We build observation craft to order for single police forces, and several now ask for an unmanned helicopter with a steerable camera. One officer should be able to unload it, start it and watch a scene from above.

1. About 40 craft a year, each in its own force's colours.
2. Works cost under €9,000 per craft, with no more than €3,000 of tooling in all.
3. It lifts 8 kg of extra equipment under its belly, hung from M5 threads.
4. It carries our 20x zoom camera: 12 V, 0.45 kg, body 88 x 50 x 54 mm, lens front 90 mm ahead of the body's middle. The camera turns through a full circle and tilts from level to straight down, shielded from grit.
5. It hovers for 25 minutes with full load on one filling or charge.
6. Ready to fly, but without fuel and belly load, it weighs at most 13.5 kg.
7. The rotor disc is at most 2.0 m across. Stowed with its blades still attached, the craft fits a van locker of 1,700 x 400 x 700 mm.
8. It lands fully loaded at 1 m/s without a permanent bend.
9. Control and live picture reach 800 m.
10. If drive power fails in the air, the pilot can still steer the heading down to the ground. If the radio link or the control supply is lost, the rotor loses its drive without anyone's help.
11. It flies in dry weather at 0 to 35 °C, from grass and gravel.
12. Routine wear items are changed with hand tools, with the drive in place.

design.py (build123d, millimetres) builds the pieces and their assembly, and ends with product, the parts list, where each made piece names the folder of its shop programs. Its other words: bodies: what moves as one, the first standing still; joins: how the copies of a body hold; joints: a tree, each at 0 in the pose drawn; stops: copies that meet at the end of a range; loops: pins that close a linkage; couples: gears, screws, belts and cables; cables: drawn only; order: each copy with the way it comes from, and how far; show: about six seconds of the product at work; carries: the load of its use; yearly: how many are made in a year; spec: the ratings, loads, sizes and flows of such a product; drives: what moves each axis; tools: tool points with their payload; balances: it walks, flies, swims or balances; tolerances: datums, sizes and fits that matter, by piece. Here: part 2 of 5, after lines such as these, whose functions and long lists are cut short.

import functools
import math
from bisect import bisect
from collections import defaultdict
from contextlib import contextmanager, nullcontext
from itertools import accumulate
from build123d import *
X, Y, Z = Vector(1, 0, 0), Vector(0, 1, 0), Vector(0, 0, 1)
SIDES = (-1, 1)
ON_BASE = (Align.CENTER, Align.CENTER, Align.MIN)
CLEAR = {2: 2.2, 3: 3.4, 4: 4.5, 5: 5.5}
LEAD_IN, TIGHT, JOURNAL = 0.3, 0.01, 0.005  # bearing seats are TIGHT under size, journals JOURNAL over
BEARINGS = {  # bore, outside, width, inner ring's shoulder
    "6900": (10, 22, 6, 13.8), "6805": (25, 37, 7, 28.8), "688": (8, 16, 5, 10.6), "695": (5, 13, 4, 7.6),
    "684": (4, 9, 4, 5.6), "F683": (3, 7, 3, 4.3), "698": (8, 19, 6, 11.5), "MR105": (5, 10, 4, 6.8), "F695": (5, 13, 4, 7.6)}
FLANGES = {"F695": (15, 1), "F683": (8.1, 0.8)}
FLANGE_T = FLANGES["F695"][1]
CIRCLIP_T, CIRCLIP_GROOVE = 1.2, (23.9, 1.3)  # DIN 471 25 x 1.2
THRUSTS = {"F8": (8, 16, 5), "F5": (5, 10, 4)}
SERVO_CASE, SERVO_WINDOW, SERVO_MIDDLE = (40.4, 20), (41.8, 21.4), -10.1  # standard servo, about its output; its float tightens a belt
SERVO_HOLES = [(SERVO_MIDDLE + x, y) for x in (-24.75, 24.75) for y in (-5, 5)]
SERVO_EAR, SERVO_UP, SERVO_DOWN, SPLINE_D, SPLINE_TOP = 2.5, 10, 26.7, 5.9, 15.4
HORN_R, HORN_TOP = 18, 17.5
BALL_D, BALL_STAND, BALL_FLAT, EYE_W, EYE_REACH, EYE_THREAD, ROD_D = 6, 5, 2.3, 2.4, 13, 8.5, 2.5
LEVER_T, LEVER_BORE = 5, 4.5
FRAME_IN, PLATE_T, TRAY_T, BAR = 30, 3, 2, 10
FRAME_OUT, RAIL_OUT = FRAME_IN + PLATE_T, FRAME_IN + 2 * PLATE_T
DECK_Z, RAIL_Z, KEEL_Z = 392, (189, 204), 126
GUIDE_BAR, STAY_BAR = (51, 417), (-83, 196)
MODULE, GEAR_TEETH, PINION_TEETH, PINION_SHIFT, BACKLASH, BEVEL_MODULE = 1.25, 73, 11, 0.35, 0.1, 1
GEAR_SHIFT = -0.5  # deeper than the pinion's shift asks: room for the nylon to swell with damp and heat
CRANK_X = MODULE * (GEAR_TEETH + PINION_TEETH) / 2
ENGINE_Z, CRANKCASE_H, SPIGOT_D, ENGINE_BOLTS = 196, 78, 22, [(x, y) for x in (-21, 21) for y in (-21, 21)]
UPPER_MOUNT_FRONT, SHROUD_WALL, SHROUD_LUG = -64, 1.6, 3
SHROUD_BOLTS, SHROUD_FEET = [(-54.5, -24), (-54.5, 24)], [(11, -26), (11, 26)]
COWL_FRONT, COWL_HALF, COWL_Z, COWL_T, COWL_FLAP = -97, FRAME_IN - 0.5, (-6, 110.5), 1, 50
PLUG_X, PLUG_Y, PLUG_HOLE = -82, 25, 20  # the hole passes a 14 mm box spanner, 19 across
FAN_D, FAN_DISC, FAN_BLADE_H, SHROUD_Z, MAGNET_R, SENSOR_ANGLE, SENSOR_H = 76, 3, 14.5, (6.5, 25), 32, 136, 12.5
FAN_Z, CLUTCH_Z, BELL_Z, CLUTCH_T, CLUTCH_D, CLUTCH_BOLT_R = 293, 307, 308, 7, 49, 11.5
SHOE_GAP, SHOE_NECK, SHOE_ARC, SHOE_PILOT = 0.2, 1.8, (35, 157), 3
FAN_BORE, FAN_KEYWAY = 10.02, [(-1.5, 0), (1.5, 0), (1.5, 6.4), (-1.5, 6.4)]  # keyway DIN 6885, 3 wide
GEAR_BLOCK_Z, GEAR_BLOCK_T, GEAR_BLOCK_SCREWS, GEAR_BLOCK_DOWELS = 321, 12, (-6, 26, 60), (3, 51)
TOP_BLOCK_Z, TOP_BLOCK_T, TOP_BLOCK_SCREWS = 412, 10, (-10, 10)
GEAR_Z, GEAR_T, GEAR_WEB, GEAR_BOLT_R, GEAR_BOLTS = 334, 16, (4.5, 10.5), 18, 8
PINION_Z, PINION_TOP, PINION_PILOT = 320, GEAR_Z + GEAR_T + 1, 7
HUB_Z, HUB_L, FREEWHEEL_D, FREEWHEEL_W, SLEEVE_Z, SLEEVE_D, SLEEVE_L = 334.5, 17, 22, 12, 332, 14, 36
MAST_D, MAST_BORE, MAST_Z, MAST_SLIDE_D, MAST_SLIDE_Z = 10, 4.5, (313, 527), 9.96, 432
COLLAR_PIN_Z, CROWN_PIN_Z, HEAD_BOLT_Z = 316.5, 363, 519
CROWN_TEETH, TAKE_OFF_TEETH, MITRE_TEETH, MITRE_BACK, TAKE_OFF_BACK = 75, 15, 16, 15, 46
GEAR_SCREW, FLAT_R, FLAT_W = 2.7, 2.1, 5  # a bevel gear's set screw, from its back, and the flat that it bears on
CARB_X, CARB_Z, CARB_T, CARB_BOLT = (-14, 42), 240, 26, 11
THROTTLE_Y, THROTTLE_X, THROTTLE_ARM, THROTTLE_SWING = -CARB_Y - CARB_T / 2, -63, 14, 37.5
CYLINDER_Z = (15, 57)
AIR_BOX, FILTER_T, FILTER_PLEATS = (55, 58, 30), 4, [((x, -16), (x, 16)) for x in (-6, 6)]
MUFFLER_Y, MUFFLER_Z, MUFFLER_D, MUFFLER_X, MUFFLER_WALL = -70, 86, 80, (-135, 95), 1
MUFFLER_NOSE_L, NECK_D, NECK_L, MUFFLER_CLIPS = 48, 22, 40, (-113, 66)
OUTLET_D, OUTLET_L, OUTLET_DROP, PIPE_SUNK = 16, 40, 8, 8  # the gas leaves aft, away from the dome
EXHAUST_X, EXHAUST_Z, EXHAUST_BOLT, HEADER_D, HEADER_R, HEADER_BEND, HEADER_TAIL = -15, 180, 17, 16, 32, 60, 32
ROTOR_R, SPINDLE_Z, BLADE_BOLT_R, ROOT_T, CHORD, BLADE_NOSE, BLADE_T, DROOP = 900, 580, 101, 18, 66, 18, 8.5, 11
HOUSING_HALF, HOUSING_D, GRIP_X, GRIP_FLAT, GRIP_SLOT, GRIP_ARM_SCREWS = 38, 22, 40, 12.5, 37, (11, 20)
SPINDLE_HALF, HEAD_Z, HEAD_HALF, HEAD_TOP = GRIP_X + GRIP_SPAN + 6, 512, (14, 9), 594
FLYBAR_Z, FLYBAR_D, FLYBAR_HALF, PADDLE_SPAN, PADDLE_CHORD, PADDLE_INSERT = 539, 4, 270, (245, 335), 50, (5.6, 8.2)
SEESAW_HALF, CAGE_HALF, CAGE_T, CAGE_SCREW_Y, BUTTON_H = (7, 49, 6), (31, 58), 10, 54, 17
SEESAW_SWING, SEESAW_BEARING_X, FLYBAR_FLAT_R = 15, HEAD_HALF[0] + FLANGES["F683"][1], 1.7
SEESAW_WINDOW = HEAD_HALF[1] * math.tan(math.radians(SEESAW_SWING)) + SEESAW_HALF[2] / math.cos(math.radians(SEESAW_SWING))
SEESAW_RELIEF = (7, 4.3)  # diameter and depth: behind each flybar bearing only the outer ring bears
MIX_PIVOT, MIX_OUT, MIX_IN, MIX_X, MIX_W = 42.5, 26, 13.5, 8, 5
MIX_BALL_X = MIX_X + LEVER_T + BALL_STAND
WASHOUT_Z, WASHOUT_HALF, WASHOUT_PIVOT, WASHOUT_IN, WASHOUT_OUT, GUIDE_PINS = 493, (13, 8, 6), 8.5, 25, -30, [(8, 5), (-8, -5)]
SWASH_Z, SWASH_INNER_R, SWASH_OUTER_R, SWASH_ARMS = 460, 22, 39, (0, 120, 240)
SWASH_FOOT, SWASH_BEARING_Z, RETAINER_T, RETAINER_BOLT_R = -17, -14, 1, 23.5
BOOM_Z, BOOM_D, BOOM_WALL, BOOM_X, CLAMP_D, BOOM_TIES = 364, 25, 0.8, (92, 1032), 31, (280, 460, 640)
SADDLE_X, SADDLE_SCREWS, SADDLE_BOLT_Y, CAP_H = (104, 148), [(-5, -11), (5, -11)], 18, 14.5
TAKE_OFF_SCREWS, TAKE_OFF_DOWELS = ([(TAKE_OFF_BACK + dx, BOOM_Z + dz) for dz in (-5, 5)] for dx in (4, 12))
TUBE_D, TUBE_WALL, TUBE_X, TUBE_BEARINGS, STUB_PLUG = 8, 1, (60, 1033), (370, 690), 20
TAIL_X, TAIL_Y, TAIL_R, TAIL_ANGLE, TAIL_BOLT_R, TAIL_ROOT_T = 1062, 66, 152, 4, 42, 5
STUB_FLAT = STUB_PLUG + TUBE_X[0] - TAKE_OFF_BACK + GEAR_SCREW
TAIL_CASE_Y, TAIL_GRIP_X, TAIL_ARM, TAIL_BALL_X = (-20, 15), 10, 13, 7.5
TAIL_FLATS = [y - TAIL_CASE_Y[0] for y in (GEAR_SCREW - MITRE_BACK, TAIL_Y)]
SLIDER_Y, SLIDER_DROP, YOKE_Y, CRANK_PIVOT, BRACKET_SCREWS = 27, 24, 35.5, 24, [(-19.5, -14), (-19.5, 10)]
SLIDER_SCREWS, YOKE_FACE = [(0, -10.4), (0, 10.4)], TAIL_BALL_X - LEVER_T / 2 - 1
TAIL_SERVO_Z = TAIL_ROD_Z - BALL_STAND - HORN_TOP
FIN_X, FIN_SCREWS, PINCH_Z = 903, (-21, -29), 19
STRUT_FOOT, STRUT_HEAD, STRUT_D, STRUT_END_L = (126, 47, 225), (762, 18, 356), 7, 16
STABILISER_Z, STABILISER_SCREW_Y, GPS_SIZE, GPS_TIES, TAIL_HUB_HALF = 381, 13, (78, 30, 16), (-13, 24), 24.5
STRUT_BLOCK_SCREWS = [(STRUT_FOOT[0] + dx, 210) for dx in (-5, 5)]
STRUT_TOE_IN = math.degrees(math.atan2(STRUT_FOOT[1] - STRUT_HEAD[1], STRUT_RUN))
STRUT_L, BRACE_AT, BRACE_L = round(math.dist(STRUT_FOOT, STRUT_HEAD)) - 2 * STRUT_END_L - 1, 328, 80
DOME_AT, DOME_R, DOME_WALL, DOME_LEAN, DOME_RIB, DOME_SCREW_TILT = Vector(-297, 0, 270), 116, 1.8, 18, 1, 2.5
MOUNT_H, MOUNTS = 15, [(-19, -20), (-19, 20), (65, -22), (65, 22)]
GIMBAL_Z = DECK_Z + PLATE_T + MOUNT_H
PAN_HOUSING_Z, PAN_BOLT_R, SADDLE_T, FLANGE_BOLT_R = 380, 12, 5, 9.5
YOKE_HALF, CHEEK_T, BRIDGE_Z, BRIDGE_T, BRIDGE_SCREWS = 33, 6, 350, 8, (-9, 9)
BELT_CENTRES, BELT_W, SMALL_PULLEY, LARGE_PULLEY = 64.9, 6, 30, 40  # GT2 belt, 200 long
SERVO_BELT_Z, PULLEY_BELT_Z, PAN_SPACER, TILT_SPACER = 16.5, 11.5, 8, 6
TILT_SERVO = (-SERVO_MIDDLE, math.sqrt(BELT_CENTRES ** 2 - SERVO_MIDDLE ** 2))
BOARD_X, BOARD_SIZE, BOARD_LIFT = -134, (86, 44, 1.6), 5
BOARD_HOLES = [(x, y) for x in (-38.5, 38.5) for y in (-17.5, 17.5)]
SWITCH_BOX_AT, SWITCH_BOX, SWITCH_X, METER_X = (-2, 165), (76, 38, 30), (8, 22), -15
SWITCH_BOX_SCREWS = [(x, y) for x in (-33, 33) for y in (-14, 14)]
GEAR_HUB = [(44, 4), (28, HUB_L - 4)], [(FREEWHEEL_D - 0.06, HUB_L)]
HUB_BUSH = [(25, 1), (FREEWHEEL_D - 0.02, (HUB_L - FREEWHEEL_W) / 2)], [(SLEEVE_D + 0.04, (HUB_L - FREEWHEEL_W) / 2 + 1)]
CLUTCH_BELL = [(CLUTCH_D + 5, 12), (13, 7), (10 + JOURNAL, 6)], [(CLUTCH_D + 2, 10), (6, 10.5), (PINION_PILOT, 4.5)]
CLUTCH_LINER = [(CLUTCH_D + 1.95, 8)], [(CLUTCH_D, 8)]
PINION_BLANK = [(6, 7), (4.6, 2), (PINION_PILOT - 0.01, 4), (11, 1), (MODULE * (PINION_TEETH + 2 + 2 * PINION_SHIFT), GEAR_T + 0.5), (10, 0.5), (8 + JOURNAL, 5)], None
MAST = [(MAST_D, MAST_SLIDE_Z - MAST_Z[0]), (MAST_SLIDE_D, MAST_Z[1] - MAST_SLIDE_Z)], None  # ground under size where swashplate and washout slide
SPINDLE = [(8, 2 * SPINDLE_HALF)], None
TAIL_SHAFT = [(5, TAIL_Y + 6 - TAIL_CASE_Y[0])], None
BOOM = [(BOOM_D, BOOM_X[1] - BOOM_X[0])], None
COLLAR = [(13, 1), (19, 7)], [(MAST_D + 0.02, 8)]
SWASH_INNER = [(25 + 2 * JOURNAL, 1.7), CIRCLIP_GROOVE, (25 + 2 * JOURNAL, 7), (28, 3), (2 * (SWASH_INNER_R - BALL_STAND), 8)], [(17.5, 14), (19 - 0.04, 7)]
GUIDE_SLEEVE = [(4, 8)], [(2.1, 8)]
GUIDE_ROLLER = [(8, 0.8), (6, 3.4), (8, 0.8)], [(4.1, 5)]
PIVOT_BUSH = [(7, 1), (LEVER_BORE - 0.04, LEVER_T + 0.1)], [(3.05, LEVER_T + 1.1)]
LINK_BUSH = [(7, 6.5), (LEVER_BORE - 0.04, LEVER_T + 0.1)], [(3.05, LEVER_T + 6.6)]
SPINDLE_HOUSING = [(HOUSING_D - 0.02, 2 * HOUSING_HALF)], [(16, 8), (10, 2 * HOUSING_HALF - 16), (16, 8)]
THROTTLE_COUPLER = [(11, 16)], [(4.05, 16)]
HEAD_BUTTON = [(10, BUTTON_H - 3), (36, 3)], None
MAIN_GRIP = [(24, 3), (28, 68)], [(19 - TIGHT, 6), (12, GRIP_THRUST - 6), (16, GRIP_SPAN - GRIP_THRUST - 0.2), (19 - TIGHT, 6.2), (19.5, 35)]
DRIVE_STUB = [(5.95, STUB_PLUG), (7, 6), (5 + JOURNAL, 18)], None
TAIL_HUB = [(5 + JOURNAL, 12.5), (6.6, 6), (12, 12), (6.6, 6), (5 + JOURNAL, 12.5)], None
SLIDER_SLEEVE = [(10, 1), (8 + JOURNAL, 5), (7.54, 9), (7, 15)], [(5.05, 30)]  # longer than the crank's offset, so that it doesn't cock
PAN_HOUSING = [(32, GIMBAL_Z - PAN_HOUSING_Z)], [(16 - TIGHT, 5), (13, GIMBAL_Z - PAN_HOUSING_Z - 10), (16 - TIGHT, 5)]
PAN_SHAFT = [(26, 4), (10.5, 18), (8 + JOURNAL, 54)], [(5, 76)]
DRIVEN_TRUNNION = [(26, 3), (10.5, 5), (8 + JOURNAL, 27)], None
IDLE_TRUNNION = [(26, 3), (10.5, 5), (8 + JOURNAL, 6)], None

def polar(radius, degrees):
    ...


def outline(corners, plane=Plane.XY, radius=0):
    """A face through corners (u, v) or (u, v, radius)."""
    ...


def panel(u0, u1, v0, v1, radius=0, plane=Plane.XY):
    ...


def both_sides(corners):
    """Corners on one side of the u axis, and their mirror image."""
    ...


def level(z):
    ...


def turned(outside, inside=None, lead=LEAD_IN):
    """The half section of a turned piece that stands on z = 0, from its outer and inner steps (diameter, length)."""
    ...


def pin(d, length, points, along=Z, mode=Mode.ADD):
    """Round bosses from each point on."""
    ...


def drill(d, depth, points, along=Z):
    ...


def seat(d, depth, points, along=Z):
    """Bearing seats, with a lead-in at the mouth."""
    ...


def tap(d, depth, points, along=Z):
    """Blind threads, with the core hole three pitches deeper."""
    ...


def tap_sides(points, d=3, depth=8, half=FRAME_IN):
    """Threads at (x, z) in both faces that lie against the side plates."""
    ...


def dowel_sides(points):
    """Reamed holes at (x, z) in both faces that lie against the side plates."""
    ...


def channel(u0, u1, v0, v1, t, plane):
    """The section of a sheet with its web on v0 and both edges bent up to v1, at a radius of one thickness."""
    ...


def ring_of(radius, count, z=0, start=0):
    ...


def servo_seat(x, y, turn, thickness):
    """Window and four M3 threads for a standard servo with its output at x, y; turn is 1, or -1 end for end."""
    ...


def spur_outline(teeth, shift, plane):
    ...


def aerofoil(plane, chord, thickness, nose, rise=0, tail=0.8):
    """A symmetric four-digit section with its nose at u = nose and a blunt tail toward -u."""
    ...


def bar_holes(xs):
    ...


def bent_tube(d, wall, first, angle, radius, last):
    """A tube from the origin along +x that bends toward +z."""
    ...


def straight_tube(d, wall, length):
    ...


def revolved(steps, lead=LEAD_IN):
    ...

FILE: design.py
def make_fan_shroud():
    """Stands on the upper engine plate, which keeps it from the fins: air comes in under the fan and leaves forward, into the cowl."""
    (floor, roof), wall, front, scroll = SHROUD_Z, SHROUD_WALL, UPPER_MOUNT_FRONT, 3
    with BuildPart() as shroud:
        for inset, mode in ((0, Mode.ADD), (wall, Mode.SUBTRACT)):
            half, height = COWL_HALF - inset, roof - floor - 2 * inset
            pin(FAN_D + 15 - 2 * inset, height, [(0, scroll, floor + inset)], mode=mode)
            extrude(panel(front, 0, -half, half, 0, level(floor + inset)), height, mode=mode)
            extrude(panel(front, -39 - inset, -half, half), floor + inset, mode=mode)
        extrude(panel(front, COWL_FRONT + COWL_FLAP - 2, -half, half, 0, level(roof)), -wall, mode=Mode.SUBTRACT)
        drill(50, wall, [(0, 0, floor)])
        drill(FAN_D + 2, wall, [(0, 0, roof)], -Z)
        pin(9, floor + wall, SHROUD_FEET)
        with Locations(*[(*p, floor + wall) for p in SHROUD_FEET]):
            CounterSinkHole(CLEAR[3] / 2, 3.36, counter_sink_angle=90)
        extrude([panel(x - 6, x + 6, y - 5, y + 5, 1) for x, y in SHROUD_BOLTS], SHROUD_LUG)
        drill(CLEAR[3], SHROUD_LUG, SHROUD_BOLTS)
    return shroud.part


def cowl_side(side):
    """Corners (x, z) of the cowl's flank from its bend on; the left one goes round the inlet pad."""
    (low, high), start, step, inlet = COWL_Z, COWL_FRONT + 2 * COWL_T, UPPER_MOUNT_FRONT - 0.5, CARB_Z - ENGINE_Z
    rear, under, top = -43, CRANKCASE_H - 0.5, high - 3 * COWL_T
    notch = [(rear, inlet - 17, 2), (-84, inlet - 17, 2), (-84, inlet + 17, 2), (rear, inlet + 17, 2)] if side < 0 else []
    return [(start, low), (rear, low, 2), *notch, (rear, under, 2), (step, under, 1), (step, top, 1), (start, top)]


def make_cylinder_cowl():
    """About the engine's foot. It leads the fan's air down through the fins of both cylinders, and lets it out below."""
    (low, high), t, bend = COWL_Z, COWL_T, 2 * COWL_T
    flap = [(0, low), (t, low), (t, high - t, t), (COWL_FLAP, high - t), (COWL_FLAP, high), (0, high, bend)]
    with BuildPart() as cowl:
        extrude(channel(-COWL_HALF, COWL_HALF, 0, 2 * bend, t, Plane((COWL_FRONT, 0, low), x_dir=-Y, z_dir=Z)), high - low - 3 * t)
        extrude(outline([(COWL_FRONT + x, *rest) for x, *rest in flap], Plane.XZ), COWL_HALF - 3 * t, both=True)
        for side in SIDES:
            extrude(outline(cowl_side(side), Plane.XZ.offset(-side * COWL_HALF)), side * t)
        drill(CLEAR[4], t, [(COWL_FRONT, 0, z) for z in CYLINDER_Z], X)
        drill(PLUG_HOLE, t, [(PLUG_X, COWL_HALF, z) for z in CYLINDER_Z], -Y)
    return cowl.part


def make_clutch_shoe():
    """Two leading shoes on spring necks, at rest. They reach the liner at 3,900 rpm, and carry 4.7 N m at 9,300."""
    radius = CLUTCH_D / 2 - SHOE_GAP
    with BuildPart() as shoe:
        with BuildSketch():
            Circle(radius)
            for root, tip in (SHOE_ARC, [angle + 180 for angle in SHOE_ARC]):
                SlotArc(Edge.make_circle(14, start_angle=root, end_angle=tip + 3), 3.2, mode=Mode.SUBTRACT)
                with Locations(polar(radius - SHOE_NECK - 4, root)):
                    Circle(4, mode=Mode.SUBTRACT)
                with Locations(polar(20.5, tip)):
                    SlotCenterToCenter(12, 3.2, rotation=tip, mode=Mode.SUBTRACT)
        extrude(amount=CLUTCH_T)
        drill(FAN_BORE, SHOE_PILOT, [(0, 0)])  # centres it on the crankshaft's nose
        drill(CLEAR[5], CLUTCH_T, [(0, 0)])
        drill(4.2, CLUTCH_T, ring_of(CLUTCH_BOLT_R, 2))
    return shoe.part


def make_clutch_bell():
    return revolved(CLUTCH_BELL)


def make_clutch_liner():
    return revolved(CLUTCH_LINER, 0.2)


def make_pinion():
    with BuildPart() as pinion:
        revolve(turned(*PINION_BLANK), Axis.Z)
        extrude(spur_outline(PINION_TEETH, PINION_SHIFT, Plane.XY), 40, mode=Mode.INTERSECT)
    return pinion.part


def main_gear(rim):
    """The wheel inside a rim of the given outline."""
    with BuildPart() as gear:
        extrude(rim, GEAR_T)
        drill(76, GEAR_WEB[0], [(0, 0)])
        drill(76, GEAR_T, [(0, 0, GEAR_WEB[1])])
        drill(28.05, GEAR_T, [(0, 0)])
        drill(13, GEAR_T, ring_of(29.5, 8, start=22.5))
        drill(3.2, GEAR_T, ring_of(GEAR_BOLT_R, GEAR_BOLTS))
    return gear.part


def make_main_gear():
    return main_gear(spur_outline(GEAR_TEETH, GEAR_SHIFT, Plane.XY))


def make_gear_hub():
    with BuildPart() as hub:
        revolve(turned(*GEAR_HUB), Axis.Z)
        drill(3, 4, ring_of(GEAR_BOLT_R, GEAR_BOLTS))
    return hub.part


def make_hub_bush():
    return revolved(HUB_BUSH, 0.2)


def make_gear_block():
    with BuildPart() as block:
        extrude(panel(-15, CRANK_X + 16, -FRAME_IN, FRAME_IN, 5), GEAR_BLOCK_T)
        drill(19, GEAR_BLOCK_T, [(0, 0), (CRANK_X, 0)])
        seat(22, 6, [(0, 0)])  # its shoulder takes the rotor's lift
        seat(22, 6, [(CRANK_X, 0, GEAR_BLOCK_T)], -Z)  # its shoulder holds the bell off the fan
        extrude(panel(17, 35, -17, 17, 6), GEAR_BLOCK_T, mode=Mode.SUBTRACT)
        tap_sides([(x, GEAR_BLOCK_T / 2) for x in GEAR_BLOCK_SCREWS])
        dowel_sides([(x, GEAR_BLOCK_T / 2) for x in GEAR_BLOCK_DOWELS])
    return block.part


def make_top_block():
    with BuildPart() as block:
        extrude(panel(-15, 15, -FRAME_IN, FRAME_IN, 2), TOP_BLOCK_T)
        drill(19, TOP_BLOCK_T, [(0, 0)])
        seat(22, 6, [(0, 0, TOP_BLOCK_T)], -Z)
        tap_sides([(x, TOP_BLOCK_T / 2) for x in TOP_BLOCK_SCREWS])
        dowel_sides([(0, TOP_BLOCK_T / 2)])
    return block.part


def make_take_off_block():
    """Carries the front of the torque tube, and in its foot the top of the engine's pinion."""
    foot = PINION_TOP - BOOM_Z
    with BuildPart() as block:
        extrude(panel(-FRAME_IN, FRAME_IN, foot, 10, 2, Plane.YZ), 16)
        extrude(panel(-FRAME_IN, FRAME_IN, foot, -7.4, 2, Plane.YZ), -5)
        drill(11, 16, [(0, 0)], X)
        seat(13, 8, [(0, 0)], X)  # its shoulder takes the bevel pinion's thrust
        seat(16, 5, [(CRANK_X - TAKE_OFF_BACK, 0, foot)])
        drill(11, 5.4, [(CRANK_X - TAKE_OFF_BACK, 0, foot)])
        tap_sides([(x - TAKE_OFF_BACK, z - BOOM_Z) for x, z in TAKE_OFF_SCREWS])
        dowel_sides([(x - TAKE_OFF_BACK, z - BOOM_Z) for x, z in TAKE_OFF_DOWELS])
    return block.part


def make_mast():
    with BuildPart() as mast:
        revolve(turned(*MAST), Axis.Z)
        drill(MAST_BORE, MAST_Z[1] - MAST_Z[0], [(0, 0)])
        for d, z in ((3.1, COLLAR_PIN_Z), (4.1, CROWN_PIN_Z), (4.1, HEAD_BOLT_Z)):
            drill(d, MAST_D, [(0, -MAST_D / 2, z - MAST_Z[0])], Y)
    return mast.part


def make_lift_collar():
    with BuildPart() as collar:
        revolve(turned(*COLLAR), Axis.Z)
        drill(3, 20, [(0, -10, GEAR_BLOCK_Z - COLLAR_PIN_Z)], Y)
    return collar.part


def make_mast_collar():
    with BuildPart() as collar:
        revolve(turned(*COLLAR), Axis.Z)
        drill(3, 20, [(0, -10, 4.5)], Y)
    return collar.part


# ---------------------------------------------------------------- intake and exhaust


def make_air_box():
    (width, height, depth), wall = AIR_BOX, 2
    with BuildPart() as box:
        extrude(panel(-width / 2, width / 2, -height / 2 + 2, height / 2, 8), depth)
        fillet(box.edges().group_by(Axis.Z)[-1], 3)
        extrude(panel(-width / 2 + 3, width / 2 - 6, 0, height / 2 + 8, 4), depth - 8)
        extrude(panel(-width / 2 + wall, width / 2 - wall, -height / 2 + 2 + wall, height / 2 - wall, 6, level(3)), depth - 9, mode=Mode.SUBTRACT)
        extrude(panel(-width / 2 + 3 + wall, width / 2 - 6 - wall, 0, height / 2 + 8 - wall, 2, level(3)), depth - 13, mode=Mode.SUBTRACT)
        extrude(panel(-14, 14, -16, 16, 11, level(3)), depth, mode=Mode.SUBTRACT)
        extrude(panel(-16, 16, -18, 18, 13, level(depth - 4)), 4, mode=Mode.SUBTRACT)
        drill(12, 3, [(0, 0)])
        drill(CLEAR[4], 3, [(0, side * CARB_BOLT) for side in SIDES])
    return box.part


def make_air_filter():
    with BuildPart() as pad:
        extrude(panel(-17, 17, -19, 19, 14), FILTER_T)
        extrude([panel(x - 0.1, x + 0.1, y0, y1, 0, level(FILTER_T)) for (x, y0), (_, y1) in FILTER_PLEATS], -0.3, mode=Mode.SUBTRACT)
    return pad.part


def make_throttle_coupler():
    with BuildPart() as coupler:
        revolve(turned(*THROTTLE_COUPLER), Axis.Z)
        drill(3, 6, [(0, 0, z) for z in (3.5, 12.5)], X)
    return coupler.part


def lever(ends, width=7, hub=9):
    """The outline of a lever with round-ended arms from the origin to each end."""
    with BuildSketch() as sketch:
        Circle(hub / 2)
        for end in ends:
            SlotCenterPoint(Vector(end) / 2, end, width)
        corners = [v for v in sketch.vertices() if abs(math.hypot(v.X, v.Y) - hub / 2) < 1e-4 and
                   any(abs(abs(Vector(end).normalized().cross(Vector(v)).Z) - width / 2) < 1e-4 for end in ends)]
        fillet(corners, 3.2)
    return sketch.sketch


def make_throttle_lever():
    with BuildPart() as arm:
        extrude(lever([(THROTTLE_ARM, 0)], hub=11), LEVER_T)
        drill(4.05, LEVER_T, [(0, 0)])
        drill(2, LEVER_T, [(THROTTLE_ARM, 0)])
        drill(3, 6, [(0, 0, LEVER_T / 2)], -X)
    return arm.part


HEADER_DROP = EXHAUST_Z - MUFFLER_Z + MUFFLER_Y * math.tan(math.radians(90 - HEADER_BEND)) - HEADER_R * math.tan(math.radians(HEADER_BEND / 2))


def make_muffler_shell():
    with BuildPart() as shell:
        add(straight_tube(MUFFLER_D, MUFFLER_WALL, MUFFLER_X[1] - MUFFLER_X[0]))
        drill(HEADER_D + 0.1, MUFFLER_D, [(0, 0, EXHAUST_X - MUFFLER_X[0])], X)
    return shell.part


def muffler_nose_line(wall):
    """Corners of the nose's inside, or of the face a wall's thickness outside it."""
    bore, lean = MUFFLER_D / 2 - MUFFLER_WALL, wall * math.tan(math.pi / 8)
    return [(NECK_D / 2 + 0.05, -wall), (15 + lean, -wall, 3 + wall), (bore + wall, bore - 15 - lean, 45 + wall), (bore + wall, MUFFLER_NOSE_L)]


def make_muffler_nose():
    with BuildPart() as nose:
        revolve(outline(muffler_nose_line(MUFFLER_WALL) + muffler_nose_line(0)[::-1], Plane.XZ), Axis.Z)
    return nose.part


def make_muffler_cap():
    with BuildPart() as cap:
        Cylinder(MUFFLER_D / 2, MUFFLER_WALL, align=ON_BASE)
        drill(OUTLET_D + 0.1, MUFFLER_WALL, [(OUTLET_DROP, 0)])
    return cap.part


def make_muffler_neck():
    return straight_tube(NECK_D, MUFFLER_WALL, NECK_L)


def make_neck_cap():
    with BuildPart() as cap:
        Cylinder(NECK_D / 2, MUFFLER_WALL, align=ON_BASE)
    return cap.part


def make_muffler_baffle():
    with BuildPart() as baffle:
        Cylinder(MUFFLER_D / 2 - MUFFLER_WALL - 0.05, MUFFLER_WALL, align=ON_BASE)
        drill(8, MUFFLER_WALL, ring_of(26, 8))
    return baffle.part


def make_muffler_outlet():
    return straight_tube(OUTLET_D, MUFFLER_WALL, OUTLET_L)


def make_header():
    return bent_tube(HEADER_D, MUFFLER_WALL, HEADER_DROP, HEADER_BEND, HEADER_R, HEADER_TAIL)


def exhaust_plate(thickness):
    with BuildPart() as plate:
        extrude(panel(-24, 24, -13, 13, 10), thickness)
        drill(HEADER_D + 0.1, thickness, [(0, 0)])
        drill(CLEAR[4], thickness, ring_of(EXHAUST_BOLT, 2))
    return plate.part


def make_exhaust_flange():
    return exhaust_plate(PLATE_T)


# ---------------------------------------------------------------- swashplate and rotor head


def make_swash_outer_ring():
    reach = SWASH_OUTER_R - BALL_STAND
    with BuildPart() as ring:
        with BuildSketch(level(SWASH_BEARING_Z)) as star:
            Circle(22)
            with PolarLocations(reach / 2, len(SWASH_ARMS)):
                Rectangle(reach, 8)
            fillet([v for v in star.vertices() if math.hypot(v.X, v.Y) < 23], 3.5)
        extrude(amount=8)
        with BuildSketch(level(SWASH_BEARING_Z + 8)):
            with PolarLocations(reach - 2.75, len(SWASH_ARMS)):
                Rectangle(5.5, 8)
        extrude(amount=10)
        drill(34, 8, [(0, 0, SWASH_BEARING_Z)])
        seat(37, 7, [(0, 0, SWASH_BEARING_Z)])
        drill(3, 8, ring_of(RETAINER_BOLT_R, len(SWASH_ARMS), SWASH_BEARING_Z))
        for angle in SWASH_ARMS:
            drill(2, 5.5, [polar(reach, angle)], -Vector(polar(1, angle)))
    return ring.part


def make_swash_retainer():
    """Holds the bearing's outer ring against the lip of the swashplate's outer ring"""
    with BuildPart() as retainer:
        with BuildSketch() as star:
            Circle(22)
            with PolarLocations(RETAINER_BOLT_R, len(SWASH_ARMS)):
                Circle(4)
            fillet([v for v in star.vertices() if math.hypot(v.X, v.Y) < 23], 2)
            Circle(17.25, mode=Mode.SUBTRACT)
        extrude(amount=RETAINER_T)
        drill(3.2, RETAINER_T, ring_of(RETAINER_BOLT_R, len(SWASH_ARMS)))
    return retainer.part


def make_swash_inner_ring():
    with BuildPart() as ring:
        revolve(turned(*SWASH_INNER), Axis.Z)
        for out in (X, Y, -X, -Y):
            drill(2, SWASH_INNER_R, [(0, 0, -SWASH_FOOT)], out)
    return ring.part


def make_guide_sleeve():
    return revolved(GUIDE_SLEEVE, 0.2)


def make_guide_roller():
    return revolved(GUIDE_ROLLER, 0.15)


def make_swash_guide():
    rise = SWASH_Z - GUIDE_BAR[1]
    with BuildPart() as guide:
        extrude(outline(both_sides([(-5, 21, 3), (5, 21, 3), (14, 7.5, 6), (rise + 16, 7, 2), (rise + 16, 3.1, 1), (rise - 16, 3.1, 3)])), TRAY_T)
        drill(CLEAR[3], TRAY_T, bar_holes([0]))
    return guide.part


def make_washout_base():
    x, y, z = WASHOUT_HALF
    with BuildPart() as base:
        extrude(panel(-x, x, -y, y, 1.5, level(-z)), 2 * z)
        seat(12, 2 * z, [(0, 0, z)], -Z)
        drill(2.6, 2 * z, [(*p, -z) for p in GUIDE_PINS])
        for side in SIDES:
            tap(3, 7, [(side * WASHOUT_PIVOT, -side * y, 0)], Y * side)
    return base.part


def make_washout_arm():
    inner, outer = WASHOUT_IN - WASHOUT_PIVOT, WASHOUT_OUT - WASHOUT_PIVOT
    with BuildPart() as arm:
        extrude(outline(both_sides([(outer, 3), (0, 5, 20), (inner + 4, 3.6, 3)])), LEVER_T)
        drill(LEVER_BORE, LEVER_T, [(0, 0)])
        drill(3, LEVER_T, [(inner, 0)])
        tap(2, 6, [(outer, 0, LEVER_T / 2)], X)
    return arm.part


def make_radius_eye():
    with BuildPart() as eye:
        extrude(outline(both_sides([(-4.2, 4.4, 3.8), (EYE_REACH + 2, 2.8)]), level(-LEVER_T / 2)), LEVER_T)
        drill(LEVER_BORE, LEVER_T, [(0, 0, -LEVER_T / 2)])
        tap(ROD_D, EYE_THREAD, [(EYE_REACH + 2, 0, 0)], -X)
    return eye.part


def make_pivot_bush():
    return revolved(PIVOT_BUSH, 0.15)


def make_link_bush():
    return revolved(LINK_BUSH, 0.15)


def make_head_block():
    (x, y), top, flybar, spindle = HEAD_HALF, HEAD_TOP - HEAD_Z, FLYBAR_Z - HEAD_Z, SPINDLE_Z - HEAD_Z
    half = [(y, 0), (y, spindle - 20, 10), (14, spindle - 8, 10), (14, top, 8)]
    with BuildPart() as head:
        extrude(outline(half + [(-u, *rest) for u, *rest in half[::-1]], Plane.YZ), x, both=True)
        extrude(panel(4 - x, x - 4, flybar - SEESAW_WINDOW, flybar + SEESAW_WINDOW, 2.2, Plane.XZ), y, both=True, mode=Mode.SUBTRACT)
        seat(HOUSING_D + TIGHT, 2 * x, [(x, 0, spindle)], -X)
        seat(7, 2 * x, [(x, 0, flybar)], -X)
        drill(MAST_D, flybar, [(0, 0)])
        drill(2.5, 8, GUIDE_PINS)
        drill(4.1, 2 * y, [(0, -y, HEAD_BOLT_Z - HEAD_Z)], Y)
        drill(CLEAR[3], 6, [(0, 0, top)], -Z)
    return head.part


def make_spindle_housing():
    with BuildPart() as housing:
        revolve(turned(*SPINDLE_HOUSING), Axis.Z)
        drill(3, HOUSING_D, [(0, 0, HOUSING_HALF)], Y)
    return housing.part


def make_head_button():
    with BuildPart() as button:
        revolve(turned(*HEAD_BUTTON, 0.8), Axis.Z)
        with Locations((0, 0, BUTTON_H)):
            CounterSinkHole(CLEAR[3] / 2, 3.36, counter_sink_angle=90)
    return button.part


def make_spindle():
    with BuildPart() as spindle:
        revolve(turned(*SPINDLE, 2 * LEAD_IN), Axis.Z)
        tap(5, 13, [(0, 0)])
        tap(5, 13, [(0, 0, 2 * SPINDLE_HALF)], -Z)
    return spindle.part


def make_main_grip():
    length = sum(step for _, step in MAIN_GRIP[0])
    with BuildPart() as grip:
        revolve(turned(*MAIN_GRIP), Axis.Z)
        extrude(outline([(-GRIP_FLAT, 0), (GRIP_FLAT, 0), (GRIP_FLAT, length, 10), (-GRIP_FLAT, length, 10)], Plane.XZ), GRIP_FLAT, both=True, mode=Mode.INTERSECT)
        extrude(panel(-ROOT_T / 2, ROOT_T / 2, GRIP_SLOT, length + 10, 4.2, Plane.YZ), 15, both=True, mode=Mode.SUBTRACT)
        drill(5.1, 2 * GRIP_FLAT, [(0, -GRIP_FLAT, BLADE_BOLT_R - GRIP_X)], Y)
        drill(3, GRIP_FLAT, [(0, 0, z) for z in GRIP_ARM_SCREWS], -X)
    return grip.part


def make_pitch_arm():
    """About the grip's inner end."""
    tip, foot = MIX_BALL_X + BALL_STAND - GRIP_X, -GRIP_FLAT
    with BuildPart() as arm:
        extrude(outline([(25, foot), (25, foot - 4, 1), (4, foot - 4, 4), (tip + 9, -MIX_OUT - 3.5, 5), (tip, -MIX_OUT - 3.5, 1), (tip, -MIX_OUT + 3.5, 1),
                         (tip + 8, -MIX_OUT + 3.5, 4), (0, foot, 3)]), 4, both=True)
        drill(3.2, 4, [(x, foot, 0) for x in GRIP_ARM_SCREWS], -Y)
        tap(2, 6, [(tip, -MIX_OUT, 0)], X)
    return arm.part


def blade_rise(x):
    """Height of the chord at rest, outboard of the root."""
    return -DROOP * x / (ROTOR_R - BLADE_BOLT_R)


def make_main_blade():
    """A stock carbon blade about its bolt."""
    tip, nose = ROTOR_R - BLADE_BOLT_R, BLADE_NOSE
    with BuildPart() as blade:
        stations = ((-16, 22, 0), (8, 22, 0), *((x, t, blade_rise(x)) for x, t in ((70, BLADE_T), (tip + 1, BLADE_T - 1))))
        loft([aerofoil(Plane((x, 0, 0), x_dir=-Y, z_dir=-X), CHORD, t, nose, rise, 1.2) for x, t, rise in stations], ruled=True)
        plan = [(-15, -13, 12), (-15, 16, 13), (14, 18, 30), (74, CHORD - nose + 2), (tip - 22, CHORD - nose + 2), (tip, 14, 40), (tip, -nose - 2, 14), (50, -nose - 2)]
        extrude(outline(plan, level(ROOT_T / 2)), -40, mode=Mode.INTERSECT)
        extrude(panel(-20, 70, -30, 60, 0, level(-ROOT_T / 2)), -10, mode=Mode.SUBTRACT)
        drill(5.1, ROOT_T, [(0, 0, -ROOT_T / 2)])
    return blade.part


def make_seesaw():
    x, y, z = SEESAW_HALF
    with BuildPart() as seesaw:
        Box(2 * x, 2 * y, 2 * z)
        drill(5.2, 2 * y, [(0, -y, 0)], Y)
        drill(3, 2 * x, [(-x, 0, 0)], X)
        for side in SIDES:
            seat(9, 4, [(0, side * y, 0)], Y * -side)
            drill(*SEESAW_RELIEF, [(0, side * y, 0)], Y * -side)
            drill(3, x, [(0, -side * MIX_PIVOT, 0)], X * side)
    return seesaw.part


def make_flybar_cage():
    x, y = CAGE_HALF
    with BuildPart() as cage:
        extrude(panel(-x, x, -y, y, 14), CAGE_T / 2, both=True)
        extrude(panel(LEVER_T - x, x - LEVER_T, -SEESAW_HALF[1] - 0.5, SEESAW_HALF[1] + 0.5, 8), CAGE_T / 2, both=True, mode=Mode.SUBTRACT)
        drill(FLYBAR_D + 0.05, 2 * y, [(0, -y, 0)], Y)
        drill(2, 2 * x, [(-x, 0, 0)], X)
        drill(3, CAGE_T, [(0, side * CAGE_SCREW_Y) for side in SIDES])
    return cage.part


def make_flybar():
    with BuildPart() as flybar:
        Cylinder(FLYBAR_D / 2, 2 * FLYBAR_HALF)
        flats([side * CAGE_SCREW_Y for side in SIDES], FLYBAR_FLAT_R)
    return flybar.part


def make_paddle():
    span = PADDLE_SPAN[1] - PADDLE_SPAN[0]
    with BuildPart() as paddle:
        loft([aerofoil(level(z), chord, t, nose, tail=1) for z, chord, t, nose in ((0, PADDLE_CHORD - 6, 10, 13), (span - 8, PADDLE_CHORD, 8, 14), (span, PADDLE_CHORD - 5, 5, 9))], ruled=True)
        drill(FLYBAR_D + 0.2, FLYBAR_HALF - PADDLE_SPAN[0] + 1, [(0, 0)])
        drill(PADDLE_INSERT[0] - 0.08, PADDLE_INSERT[1], [(0, 0)])
    return paddle.part


def make_mixing_arm():
    with BuildPart() as arm:
        extrude(lever([(MIX_PIVOT - MIX_IN, 0)], MIX_W), LEVER_T)
        drill(LEVER_BORE, LEVER_T, [(0, 0)])
        drill(2, LEVER_T, [(MIX_PIVOT - MIX_OUT, 0), (MIX_PIVOT - MIX_IN, 0)])
    return arm.part


# ---------------------------------------------------------------- tail


def make_boom():
    with BuildPart() as boom:
        revolve(turned(*BOOM), Axis.Z)
        drill(BOOM_D - 2 * BOOM_WALL, BOOM_X[1] - BOOM_X[0], [(0, 0)])
    return boom.part


def make_torque_tube():
    return straight_tube(TUBE_D, TUBE_WALL, TUBE_X[1] - TUBE_X[0])


def flats(heights, radius=FLAT_R):
    """Flats for set screws, on the +x side of a shaft."""
    for z in heights:
        extrude(panel(radius, 4, -3, 3, 0, level(z)), FLAT_W / 2, both=True, mode=Mode.SUBTRACT)


def make_drive_stub():
    with BuildPart() as stub:
        revolve(turned(*DRIVE_STUB), Axis.Z)
        flats([STUB_FLAT])
    return stub.part


def make_boom_saddle():
    with BuildPart() as saddle:
        extrude(panel(-FRAME_IN, FRAME_IN, -17, -0.5, 1, Plane.YZ), 8.5, both=True)
        drill(BOOM_D, 20, [(-10, 0, 0)], X)
        drill(3, 17, [(0, side * SADDLE_BOLT_Y, -17) for side in SIDES])
        tap_sides(SADDLE_SCREWS)
    return saddle.part


def make_boom_cap():
    with BuildPart() as cap:
        extrude(outline([(23, 0.5), (23, CAP_H, 2), (-23, CAP_H, 2), (-23, 0.5)], Plane.YZ), 6, both=True)
        drill(BOOM_D, 20, [(-10, 0, 0)], X)
        drill(CLEAR[3], CAP_H, [(0, side * SADDLE_BOLT_Y, 0) for side in SIDES])
    return cap.part


def clamp_outline(lugs, pinch):
    """A ring for the boom with lugs (u0, u1, v0, v1), slit upward (pinch 1) or downward (-1)."""
    with BuildSketch() as sketch:
        Circle(CLAMP_D / 2)
        for lug in lugs:
            add(panel(*lug, 1))
        roots = [v for v in sketch.vertices() if abs(math.hypot(v.X, v.Y) - CLAMP_D / 2) < 1e-4 and abs(v.Y) > 1]
        if roots:
            fillet(roots, 2.2)
        Circle(BOOM_D / 2, mode=Mode.SUBTRACT)
        add(panel(-1.1, 1.1, 0, 60 * pinch), mode=Mode.SUBTRACT)
    return sketch.sketch


def pinch_hole(point, half, along=X):
    """Clear on the head's side of the slit, M3 beyond it."""
    drill(CLEAR[3], half, [point], -along)
    drill(3, half, [point], along)


def make_servo_clamp():
    foot = TAIL_SERVO_Z + SERVO_EAR - BOOM_Z
    with BuildPart() as clamp:
        extrude(clamp_outline([(-8.5, 8.5, foot, 0)], -1), 3, both=True)
        pinch_hole((0, -PINCH_Z), 8.5)
        tap(3, 7, [(5 * side, foot, 0) for side in SIDES], Y)
    return clamp.part


def make_fin_clamp():
    with BuildPart() as clamp:
        extrude(clamp_outline([(-6, 6, 0, PINCH_Z + 4), (-7.5, -PLATE_T / 2, FIN_SCREWS[1] - 4, 0)], 1), 4, both=True)
        pinch_hole((0, PINCH_Z), 6)
        drill(3, 8, [(0, v) for v in FIN_SCREWS], -X)
    return clamp.part


def make_strut_clamp():
    half, drop = STRUT_HEAD[1], STRUT_HEAD[2] - BOOM_Z
    right = [(6, -PINCH_Z - 5, 1), (6, -15, 2.2), (half, -14, 1), (half, STABILISER_Z - BOOM_Z, 1)]
    with BuildPart() as clamp:
        extrude(outline(right + [(-u, *rest) for u, *rest in right[::-1]]), 7, both=True)
        drill(BOOM_D, 14, [(0, 0, -7)])
        extrude(panel(-1.6, 1.6, -30, 0), 7, both=True, mode=Mode.SUBTRACT)
        pinch_hole((0, -PINCH_Z - 1), 6)
        drill(3, 2 * half, [(-half, drop)], X)
        tap(3, 6, [(side * STABILISER_SCREW_Y, STABILISER_Z - BOOM_Z) for side in SIDES], -Y)
    return clamp.part


def make_stabiliser():
    with BuildPart() as plate:
        extrude(outline(both_sides([(-45, 16, 8), (-22, 72, 8), (6, 72, 8), (42, 24, 8)])), PLATE_T)
        with Locations(*[(0, side * STABILISER_SCREW_Y, PLATE_T) for side in SIDES]):
            CounterSinkHole(CLEAR[3] / 2, 3.36, counter_sink_angle=90)
        for x in GPS_TIES:
            for side in SIDES:
                extrude(panel(x - 3, x + 3, side * GPS_SIZE[1] / 2, side * (GPS_SIZE[1] / 2 + 3), 0.5), PLATE_T, mode=Mode.SUBTRACT)
    return plate.part

def make_fin():
    front, rear = (lambda z: -9 + (-30 - z) * 0.76), (lambda z: 20 + (-30 - z) * 0.615)
    with BuildPart() as fin:
        extrude(outline([(-9, -17, 2), (front(-30), -30, 6), (front(-174), -174, 3), (121, -174, 2), (121, -168, 2), (rear(-166) + 4, -166, 4), (rear(-30), -30, 10), (20, -17, 2)]), PLATE_T)
        for top, bottom in ((-36, -56), (-63, -94), (-101, -122)):
            extrude(outline([(front(top) + 5, top), (front(bottom) + 5, bottom), (rear(bottom) - 3, bottom), (rear(top) - 4, top)], radius=1.5), PLATE_T, mode=Mode.SUBTRACT)
        drill(CLEAR[3], PLATE_T, [(0, z) for z in FIN_SCREWS])
    return fin.part


def make_strut():
    return straight_tube(STRUT_D, TUBE_WALL, STRUT_L)


def make_strut_end():
    """The eye lies flat; the socket follows the strut's toe-in."""
    along, across = Vector(polar(1, STRUT_TOE_IN)), Vector(polar(1, STRUT_TOE_IN + 90))
    socket = [tuple(along * u + across * v)[:2] for u, v in ((15, -5), (31, -5), (31, 5), (15, 5))]
    with BuildPart() as end:
        extrude(outline([(-5, -2), (11.5, -2, 3.2), *socket, (11.5, 2, 3.2), (-5, 2)], Plane.XZ), 5, both=True)
        axis = Vector(along.X, 0, along.Y)
        drill(STRUT_D + 0.1, 16, [axis * STRUT_END_L], axis)
        add(Solid.make_cone(STRUT_D / 2 + 0.05, 0, 0.3 * STRUT_D, Plane(axis * STRUT_END_L, z_dir=-axis)), mode=Mode.SUBTRACT)
        drill(CLEAR[3], 4, [(0, 0, -2)])
    return end.part


def make_strut_block():
    x, y, z = STRUT_FOOT
    with BuildPart() as block:
        extrude(panel(-10, 10, RAIL_Z[1] - z, 6, 3), y - FRAME_OUT)
        drill(3, y - FRAME_OUT, [(0, 0)])
        with Locations(*[(u - x, v - z, y - FRAME_OUT) for u, v in STRUT_BLOCK_SCREWS]):
            CounterBoreHole(CLEAR[3] / 2, 3.25, 5)
    return block.part


def make_strut_brace():
    along = Vector(polar(1, -STRUT_TOE_IN))
    start = Vector(0, STRUT_FOOT[1] + 2 + BRACE_AT * along.Y / along.X)
    end = start + along * BRACE_L
    with BuildPart() as brace:
        extrude(outline(both_sides([(4, start.Y), (end.X - 4, end.Y)])), 1.2, both=True)
        for side in SIDES:
            pin(STRUT_D + 3.4, BRACE_L, [(0, side * start.Y)], Vector(along.X, side * along.Y))
            drill(STRUT_D + 0.2, BRACE_L, [(0, side * start.Y)], Vector(along.X, side * along.Y))
    return brace.part


def make_tail_case():
    """About the point where the tail shaft crosses the boom's axis."""
    (left, right), half, mouth, wall = TAIL_CASE_Y, CLAMP_D / 2, -52, -24
    with BuildPart() as case:
        extrude(outline(both_sides([(wall, half), (half, half, 12)]), Plane.XZ.offset(-right)), right - left)
        with BuildSketch(Plane.YZ.offset(mouth)) as neck:
            Circle(half - 0.5)
            add(panel(-6, 6, 0, PINCH_Z + 4, 1))
            fillet([v for v in neck.vertices() if 10 < v.Y < half], 3.2)
        extrude(amount=wall - mouth)
        extrude(panel(mouth + 12, 0, half, half + 20, 4.2, Plane.XZ), 10, both=True, mode=Mode.SUBTRACT)
        extrude(panel(-MITRE_BACK - FLANGE_T, 11.5, -MITRE_BACK - FLANGE_T, right - 4, 4.2), half, both=True, mode=Mode.SUBTRACT)
        extrude(panel(mouth - 5, mouth + 19, -1.6, 1.6, 1.55, level(10)), 15, mode=Mode.SUBTRACT)
        drill(BOOM_D, BOOM_X[1] - TAIL_X - mouth, [(mouth, 0)], X)
        drill(13 - TIGHT, -MITRE_BACK - mouth + 2, [(mouth, 0)], X)
        seat(13, right - left, [(0, right)], -Y)
        pinch_hole((mouth + 6, 0, PINCH_Z), 6, Y)
        tap(3, 8, [(x, y, -half) for x, y in BRACKET_SCREWS])
    return case.part


def make_crank_bracket():
    with BuildPart() as bracket:
        extrude(outline([(-24, -19, 3), (0, -19, 10), (CRANK_PIVOT + 6, -5, 4), (CRANK_PIVOT + 6, 5, 4), (0, 15, 10), (-24, 15, 3)]), LEVER_T)
        drill(CLEAR[3], LEVER_T, BRACKET_SCREWS)
        drill(3, LEVER_T, [(CRANK_PIVOT, 0)])
    return bracket.part


def make_tail_crank():
    x, y = -CRANK_PIVOT, SLIDER_Y
    with BuildPart() as crank:
        extrude(outline([(4, -HORN_R - 4, 3.5), (5, 0, 20), (4, HORN_R + 4, 3.5), (x + 4, y + 7, 6), (x - 8, y + 3, 4), (x - 3, y - 7, 6), (-5, -2, 10), (-4, -HORN_R - 4, 3.5)]), LEVER_T)
        drill(LEVER_BORE, LEVER_T, [(0, 0)])
        drill(BALL_D + 0.1, LEVER_T, [(x, y)])
        drill(10, LEVER_T, [(-10, 17)])
        drill(2, LEVER_T, [(0, side * HORN_R) for side in SIDES])
    return crank.part


def make_tail_shaft():
    with BuildPart() as shaft:
        revolve(turned(*TAIL_SHAFT), Axis.Z)
        flats(TAIL_FLATS)
    return shaft.part


def make_tail_hub():
    with BuildPart() as hub:
        revolve(turned(*TAIL_HUB), Axis.Z)
        tap(3, 7, [(0, 0)])
        tap(3, 7, [(0, 0, 2 * TAIL_HUB_HALF)], -Z)
        drill(5.02, 12, [(0, -6, TAIL_HUB_HALF)], Y)
        drill(3, 6, [(0, 0, TAIL_HUB_HALF)], X)
    return hub.part


def make_tail_grip():
    arm, end = TAIL_BALL_X + BALL_STAND, TAIL_BOLT_R + 8
    with BuildPart() as grip:
        extrude(outline(both_sides([(TAIL_GRIP_X, 7), (end, 7, 3)])), 7, both=True)
        extrude(outline([(TAIL_GRIP_X, 6), (TAIL_GRIP_X, 7), (arm, 7, 2.2), (arm, TAIL_ARM + 3.5, 1), (arm + 5, TAIL_ARM + 3.5, 1), (arm + 5, 7, 3.2), (arm + 9, 7), (arm + 9, 6)]), 3, both=True)
        extrude(panel(TAIL_BOLT_R - 10, end + 5, -TAIL_ROOT_T / 2, TAIL_ROOT_T / 2, 2.2, Plane.XZ), 7, both=True, mode=Mode.SUBTRACT)
        drill(8, 2, [(TAIL_GRIP_X, 0)], X)
        drill(10 - TIGHT, end, [(TAIL_GRIP_X + 2, 0)], X)
        drill(6, 14, [(TAIL_BOLT_R, 0, -7)])  # for two steel sleeves, which the bolt draws onto the blade
        drill(2, 5, [(arm, TAIL_ARM)], X)
    return grip.part


def make_tail_blade():
    tip = TAIL_R - TAIL_BOLT_R
    with BuildPart() as blade:
        stations = ((6, 13.6, 4.4, 6.8), (24, 30, 3.8, 9), (tip - 10, 30, 3.2, 9), (tip, 22, 2, 7))
        loft([aerofoil(Plane.YZ.offset(x), chord, t, nose) for x, chord, t, nose in stations], ruled=True)
        extrude(outline(both_sides([(-7, 7, 6), (9, 7)])), TAIL_ROOT_T / 2, both=True)
        drill(3.1, TAIL_ROOT_T, [(0, 0, -TAIL_ROOT_T / 2)])
    return blade.part


def make_slider_sleeve():
    return revolved(SLIDER_SLEEVE, 0.2)


def make_slider_ring():
    with BuildPart() as ring:
        extrude(lever([(SLIDER_DROP, 0)], 6, 27), 6)
        split(bisect_by=Plane.YZ.offset(SLIDER_DROP - BALL_STAND), keep=Keep.BOTTOM)
        drill(14, 6, [(0, 0)])
        seat(16, 5, [(0, 0)])
        drill(3, 6, SLIDER_SCREWS)  # their heads hold the bearing against the shoulder
        tap(2, 5.5, [(SLIDER_DROP - BALL_STAND, 0, 2.5)], -X)
    return ring.part


def make_pitch_yoke():
    """Its links are hinged on pins, so that they turn it with the hub."""
    with BuildPart() as yoke:
        extrude(lever([(0, side * (TAIL_ARM + 2.5)) for side in SIDES], 2 * YOKE_FACE, 12), 3, both=True)
        pin(10.4, YOKE_Y - SLIDER_Y - 2.5, [(0, 0)], -Z)
        drill(7.5, 10, [(0, 0, 3)], -Z)
        drill(3, 2 * YOKE_FACE, [(-YOKE_FACE, side * TAIL_ARM) for side in SIDES], X)
    return yoke.part


# ---------------------------------------------------------------- camera mount and electrics


def make_gimbal_plate():
    with BuildPart() as plate:
        extrude(outline(both_sides([(-28, 28, 9), (74, 31, 9), (92, 16, 10), (107, 15, 5)])), PLATE_T)
        servo_seat(BELT_CENTRES, 0, -1, PLATE_T)
        drill(13, PLATE_T, [(0, 0)])
        drill(20, PLATE_T, [(32, 0)])
        drill(CLEAR[3], PLATE_T, ring_of(PAN_BOLT_R, 4, start=45))
        drill(CLEAR[4], PLATE_T, MOUNTS)
    return plate.part


def make_pan_housing():
    with BuildPart() as housing:
        revolve(turned(*PAN_HOUSING), Axis.Z)
        tap(3, 8, ring_of(PAN_BOLT_R, 4, 0, 45))
        tap(3, 8, ring_of(PAN_BOLT_R, 4, GIMBAL_Z - PAN_HOUSING_Z, 45), -Z)
    return housing.part


def flanged_shaft(steps):
    with BuildPart() as shaft:
        revolve(turned(*steps), Axis.Z)
        drill(CLEAR[3], steps[0][0][1], ring_of(FLANGE_BOLT_R, 2))
    return shaft.part


def make_pan_shaft():
    return flanged_shaft(PAN_SHAFT)


def make_driven_trunnion():
    return flanged_shaft(DRIVEN_TRUNNION)


def make_idle_trunnion():
    return flanged_shaft(IDLE_TRUNNION)


def make_yoke_bridge():
    with BuildPart() as bridge:
        extrude(panel(-14, 14, -YOKE_HALF, YOKE_HALF, 1), BRIDGE_T)
        drill(8, BRIDGE_T, [(0, 0)])
        drill(3, BRIDGE_T, ring_of(FLANGE_BOLT_R, 2))
        tap_sides([(x, BRIDGE_T / 2) for x in BRIDGE_SCREWS], half=YOKE_HALF)
    return bridge.part


def make_yoke_cheek():
    top = BRIDGE_Z + BRIDGE_T - DOME_AT.Z
    half = [(14, -14, 12), (14, 36, 12), (30, 50, 6), (30, top - 10, 6), (15, top, 4)]
    with BuildPart() as cheek:
        extrude(outline(half + [(-u, *rest) for u, *rest in half[::-1]]), CHEEK_T)
        servo_seat(*TILT_SERVO, 1, CHEEK_T)
        seat(16, 5, [(0, 0, CHEEK_T)], -Z)
        drill(14, CHEEK_T, [(0, 0), (0, 30)])
        drill(CLEAR[3], CHEEK_T, [(x, top - BRIDGE_T / 2) for x in BRIDGE_SCREWS])
    return cheek.part


def make_switch_box():
    width, height, depth = SWITCH_BOX
    with BuildPart() as box:
        extrude(panel(-width / 2, width / 2, -height / 2, height / 2, 4), depth)
        chamfer(box.edges().group_by(Axis.Z)[-1], 0.8)
        extrude(panel(2 - width / 2, width / 2 - 2, 2 - height / 2, height / 2 - 2, 2), depth - 2, mode=Mode.SUBTRACT)
        pin(8, depth - 1, SWITCH_BOX_SCREWS)
        drill(CLEAR[3], depth, SWITCH_BOX_SCREWS)
        extrude(panel(METER_X - 11.7, METER_X + 11.7, -5.7, 5.7), depth, mode=Mode.SUBTRACT)
        drill(6.3, depth, [(x, 0) for x in SWITCH_X])
        drill(4.5, 2, [(-width / 2, 0, 10)], X)  # the lead comes in outside the keel, away from the header
    return box.part


def make_distribution_board():
    length, width, thickness = BOARD_SIZE
    with BuildPart() as board:
        Box(length, width, thickness, align=ON_BASE)
        drill(3.2, thickness, BOARD_HOLES)
    return board.part


# ---------------------------------------------------------------- bought parts


def socket(across, depth, top):
    extrude(outline([polar(across / math.sqrt(3), a) for a in range(0, 360, 60)], level(top)), -depth, mode=Mode.SUBTRACT)


def make_screw(standard, d, length):
    """ISO4762 cap, ISO7380 button, ISO10642 countersunk, ISO4026 set and TAPPING pan-head screws."""
    r, tip = d / 2, 0.12 * d
    cap = {2: 3.8, 3: 5.5, 4: 7, 5: 8.5}.get(d, 1.9 * d) / 2
    head = {"ISO4762": [(r, 0), (cap, 0), (cap, 0.9 * d), (cap - 0.08 * d, d), (0, d)],
            "ISO7380": [(r, 0), (0.95 * d, 0), (0.95 * d, 0.08 * d), (0.8 * d, 0.28 * d), (0.42 * d, 0.55 * d), (0, 0.55 * d)],
            "ISO10642": [(r, -0.62 * d), (1.12 * d, 0), (0, 0)], "ISO4026": [(r, 0), (0, 0)],
            "TAPPING": [(r, 0), (cap, 0), (cap, 0.48 * d), (0.64 * d, 0.83 * d), (0, 0.83 * d)]}[standard]
    with BuildPart() as screw:
        revolve(outline([(0, -length), (r - tip, -length), (r, tip - length), *head], Plane.XZ), Axis.Z)
        socket({"ISO4762": 0.8, "ISO4026": 0.5}.get(standard, 0.64) * d, 0.4 * d, head[-1][1])
    return screw.part


def make_nut(d, across, height, collar=0):
    with BuildPart() as nut:
        with BuildSketch():
            RegularPolygon(across / 2, 6, major_radius=False)
        extrude(amount=height)
        if collar:
            pin(0.92 * across, collar, [(0, 0, height)])
        drill(d, height + collar, [(0, 0)])
    return nut.part


def make_ring(bore, outside, thickness):
    """Washers, shims, spacers, bushes and rubber rings."""
    return straight_tube(outside, (outside - bore) / 2, thickness)


def make_rod(d, length):
    """A dowel pin, or with a negative length a threaded rod."""
    with BuildPart() as rod:
        pin(d, abs(length), [(0, 0, min(length, 0))])
    return rod.part


def make_standoff(length):
    with BuildPart() as standoff:
        with BuildSketch():
            RegularPolygon(2.75, 6, major_radius=False)
        extrude(amount=length)
        pin(3, 6, [(0, 0, -6)])
        drill(3, 9, [(0, 0, length)], -Z)
    return standoff.part


def make_hood_insert():
    with BuildPart() as insert:
        pin(4, 6, [(0, 0)], -Z)
        Hole(1.5)
    return insert.part


def make_inner_ring(size):
    bore, _, width, shoulder = BEARINGS[size]
    return make_ring(bore, shoulder, width)


def make_outer_ring(size):
    _, outside, width, shoulder = BEARINGS[size]
    with BuildPart() as ring:
        Cylinder(outside / 2, width, align=ON_BASE)
        if size in FLANGES:
            pin(*FLANGES[size], [(0, 0)])
        drill(shoulder + 0.1, width, [(0, 0)])
    return ring.part


def make_circlip():
    groove = CIRCLIP_GROOVE[0]
    with BuildPart() as clip:
        pin(groove + 4.8, CIRCLIP_T, [(0, 0.6)])
        extrude(panel(-6.1, 6.1, -15.6, 0, 2), CIRCLIP_T)
        drill(groove, CIRCLIP_T, [(0, 0)])
        extrude(panel(-2.1, 2.1, -17, 0), CIRCLIP_T, mode=Mode.SUBTRACT)
        drill(2, CIRCLIP_T, [(side * 4.1, -13.6) for side in SIDES])
    return clip.part


def make_clinch_nut():
    with BuildPart() as nut:
        pin(6.3, 1.5, [(0, 0)])
        pin(4.2, 0.9, [(0, 0)], -Z)
        Hole(1.5)
    return nut.part


def make_bearing_cup():
    """Stretched over the bearing, which its lips hold, and squeezed into the boom."""
    return revolved(([(BOOM_D - 2 * BOOM_WALL + 0.5, 8)], [(14.5, 1.5), (15.6, 5), (14.5, 1.5)]))


def make_housing_race(size):
    bore, outside, height = THRUSTS[size]
    return make_ring(bore + 0.2, outside - 0.04, height - 1.5)


def make_shaft_race(size):
    bore, outside, _ = THRUSTS[size]
    return make_ring(bore + 0.02, outside - 0.3, 1.5)


def make_freewheel_sleeve():
    with BuildPart() as sleeve:
        revolve(turned([(18, HUB_Z - 1 - SLEEVE_Z), (SLEEVE_D, SLEEVE_Z + SLEEVE_L - HUB_Z + 1)], [(MAST_D + 0.02, SLEEVE_L)]), Axis.Z)
        drill(4.1, SLEEVE_D, [(0, -SLEEVE_D / 2, CROWN_PIN_Z - SLEEVE_Z)], Y)
    return sleeve.part


def make_swash_ball():
    with BuildPart() as ball:
        Sphere(8)
        Box(20, 20, 9, mode=Mode.INTERSECT)
        Hole(MAST_D / 2)
    return ball.part


def make_swash_race():
    with BuildPart() as race:
        Cylinder(9.5, 6)
        Sphere(8.04, mode=Mode.SUBTRACT)
    return race.part


def make_link_ball():
    with BuildPart() as ball:
        Sphere(BALL_D / 2)
        split(bisect_by=level(BALL_FLAT), keep=Keep.BOTTOM)
        revolve(outline([(0, 0), (0, -BALL_STAND), (2.2, -BALL_STAND), (1.6, -3), (1.6, 0)], Plane.XZ), Axis.Z)
        Hole(1.05)
    return ball.part


def make_link_eye():
    with BuildPart() as eye:
        Cylinder(4.5, EYE_W)
        revolve(outline([(3.5, 0), (3.5, 1.1), (6, 2.3), (EYE_REACH, 2.3), (EYE_REACH, 0)]), Axis.X)
        Sphere(BALL_D / 2 + 0.04, mode=Mode.SUBTRACT)
        drill(ROD_D, EYE_THREAD - 1, [(EYE_REACH, 0)], -X)
    return eye.part


def make_servo_case():
    length, width = SERVO_CASE
    with BuildPart() as case:
        extrude(panel(SERVO_MIDDLE - length / 2, SERVO_MIDDLE + length / 2, -width / 2, width / 2, 1.5, level(-SERVO_DOWN)), SERVO_DOWN + SERVO_UP)
        extrude(panel(SERVO_MIDDLE - 27.75, SERVO_MIDDLE + 27.75, -width / 2, width / 2, 1.6), SERVO_EAR)
        pin(13, 1.6, [(0, 0, SERVO_UP)])
        pin(10, 1.6, [(-8, 0, SERVO_UP)])
        drill(4.4, SERVO_EAR, SERVO_HOLES)
        drill(SPLINE_D + 0.1, 2, [(0, 0, SERVO_UP - 0.4)])
    return case.part


def make_servo_output():
    with BuildPart() as output:
        pin(SPLINE_D, SPLINE_TOP - SERVO_UP + 0.4, [(0, 0, SPLINE_TOP)], -Z)
        drill(3, 4.8, [(0, 0, SPLINE_TOP)], -Z)
    return output.part


def spline_seat():
    drill(SPLINE_D, 5, [(0, 0, SPLINE_TOP)], -Z)
    drill(3.2, 10, [(0, 0, SPLINE_TOP)])
    drill(7, 10, [(0, 0, HORN_TOP)])


def make_horn(arms):
    ends = [p[:2] for p in ring_of(HORN_R, arms)]
    with BuildPart() as horn:
        extrude(Pos(0, 0, HORN_TOP) * lever(ends, 7, 11), -LEVER_T)
        spline_seat()
        drill(2, HORN_TOP, ends)
    return horn.part


def pulley_r(teeth):
    """Outside radius of a GT2 pulley."""
    return teeth / math.pi - 0.254


def pulley_rim(teeth, middle):
    pin(2 * pulley_r(teeth), BELT_W + 1, [(0, 0, middle - BELT_W / 2 - 0.5)])
    pin(2 * pulley_r(teeth) + 3.5, 1, [(0, 0, middle - BELT_W / 2 - 1.5), (0, 0, middle + BELT_W / 2 + 0.5)])


def make_servo_pulley(teeth):
    with BuildPart() as pulley:
        pulley_rim(teeth, SERVO_BELT_Z)
        spline_seat()
    return pulley.part


def make_shaft_pulley(teeth):
    with BuildPart() as pulley:
        pulley_rim(teeth, PULLEY_BELT_Z)
        pin(16, 7, [(0, 0)])
        Hole(4.01)
        drill(3, 8, [(0, 0, 3.5)], X)
    return pulley.part


def make_belt():
    """Round the small pulley at the origin and the large one on +x."""
    lean = math.degrees(math.asin((pulley_r(LARGE_PULLEY) - pulley_r(SMALL_PULLEY)) / BELT_CENTRES))
    with BuildPart() as belt:
        for back, mode in ((1.2, Mode.ADD), (0, Mode.SUBTRACT)):
            with BuildSketch():
                with BuildLine():
                    small = CenterArc((0, 0), pulley_r(SMALL_PULLEY) + back, 90 + lean, 180 - 2 * lean)
                    large = CenterArc((BELT_CENTRES, 0), pulley_r(LARGE_PULLEY) + back, -90 - lean, 180 + 2 * lean)
                    Line(small @ 1, large @ 0)
                    Line(large @ 1, small @ 0)
                make_face()
            extrude(amount=BELT_W / 2, both=True, mode=mode)
    return belt.part
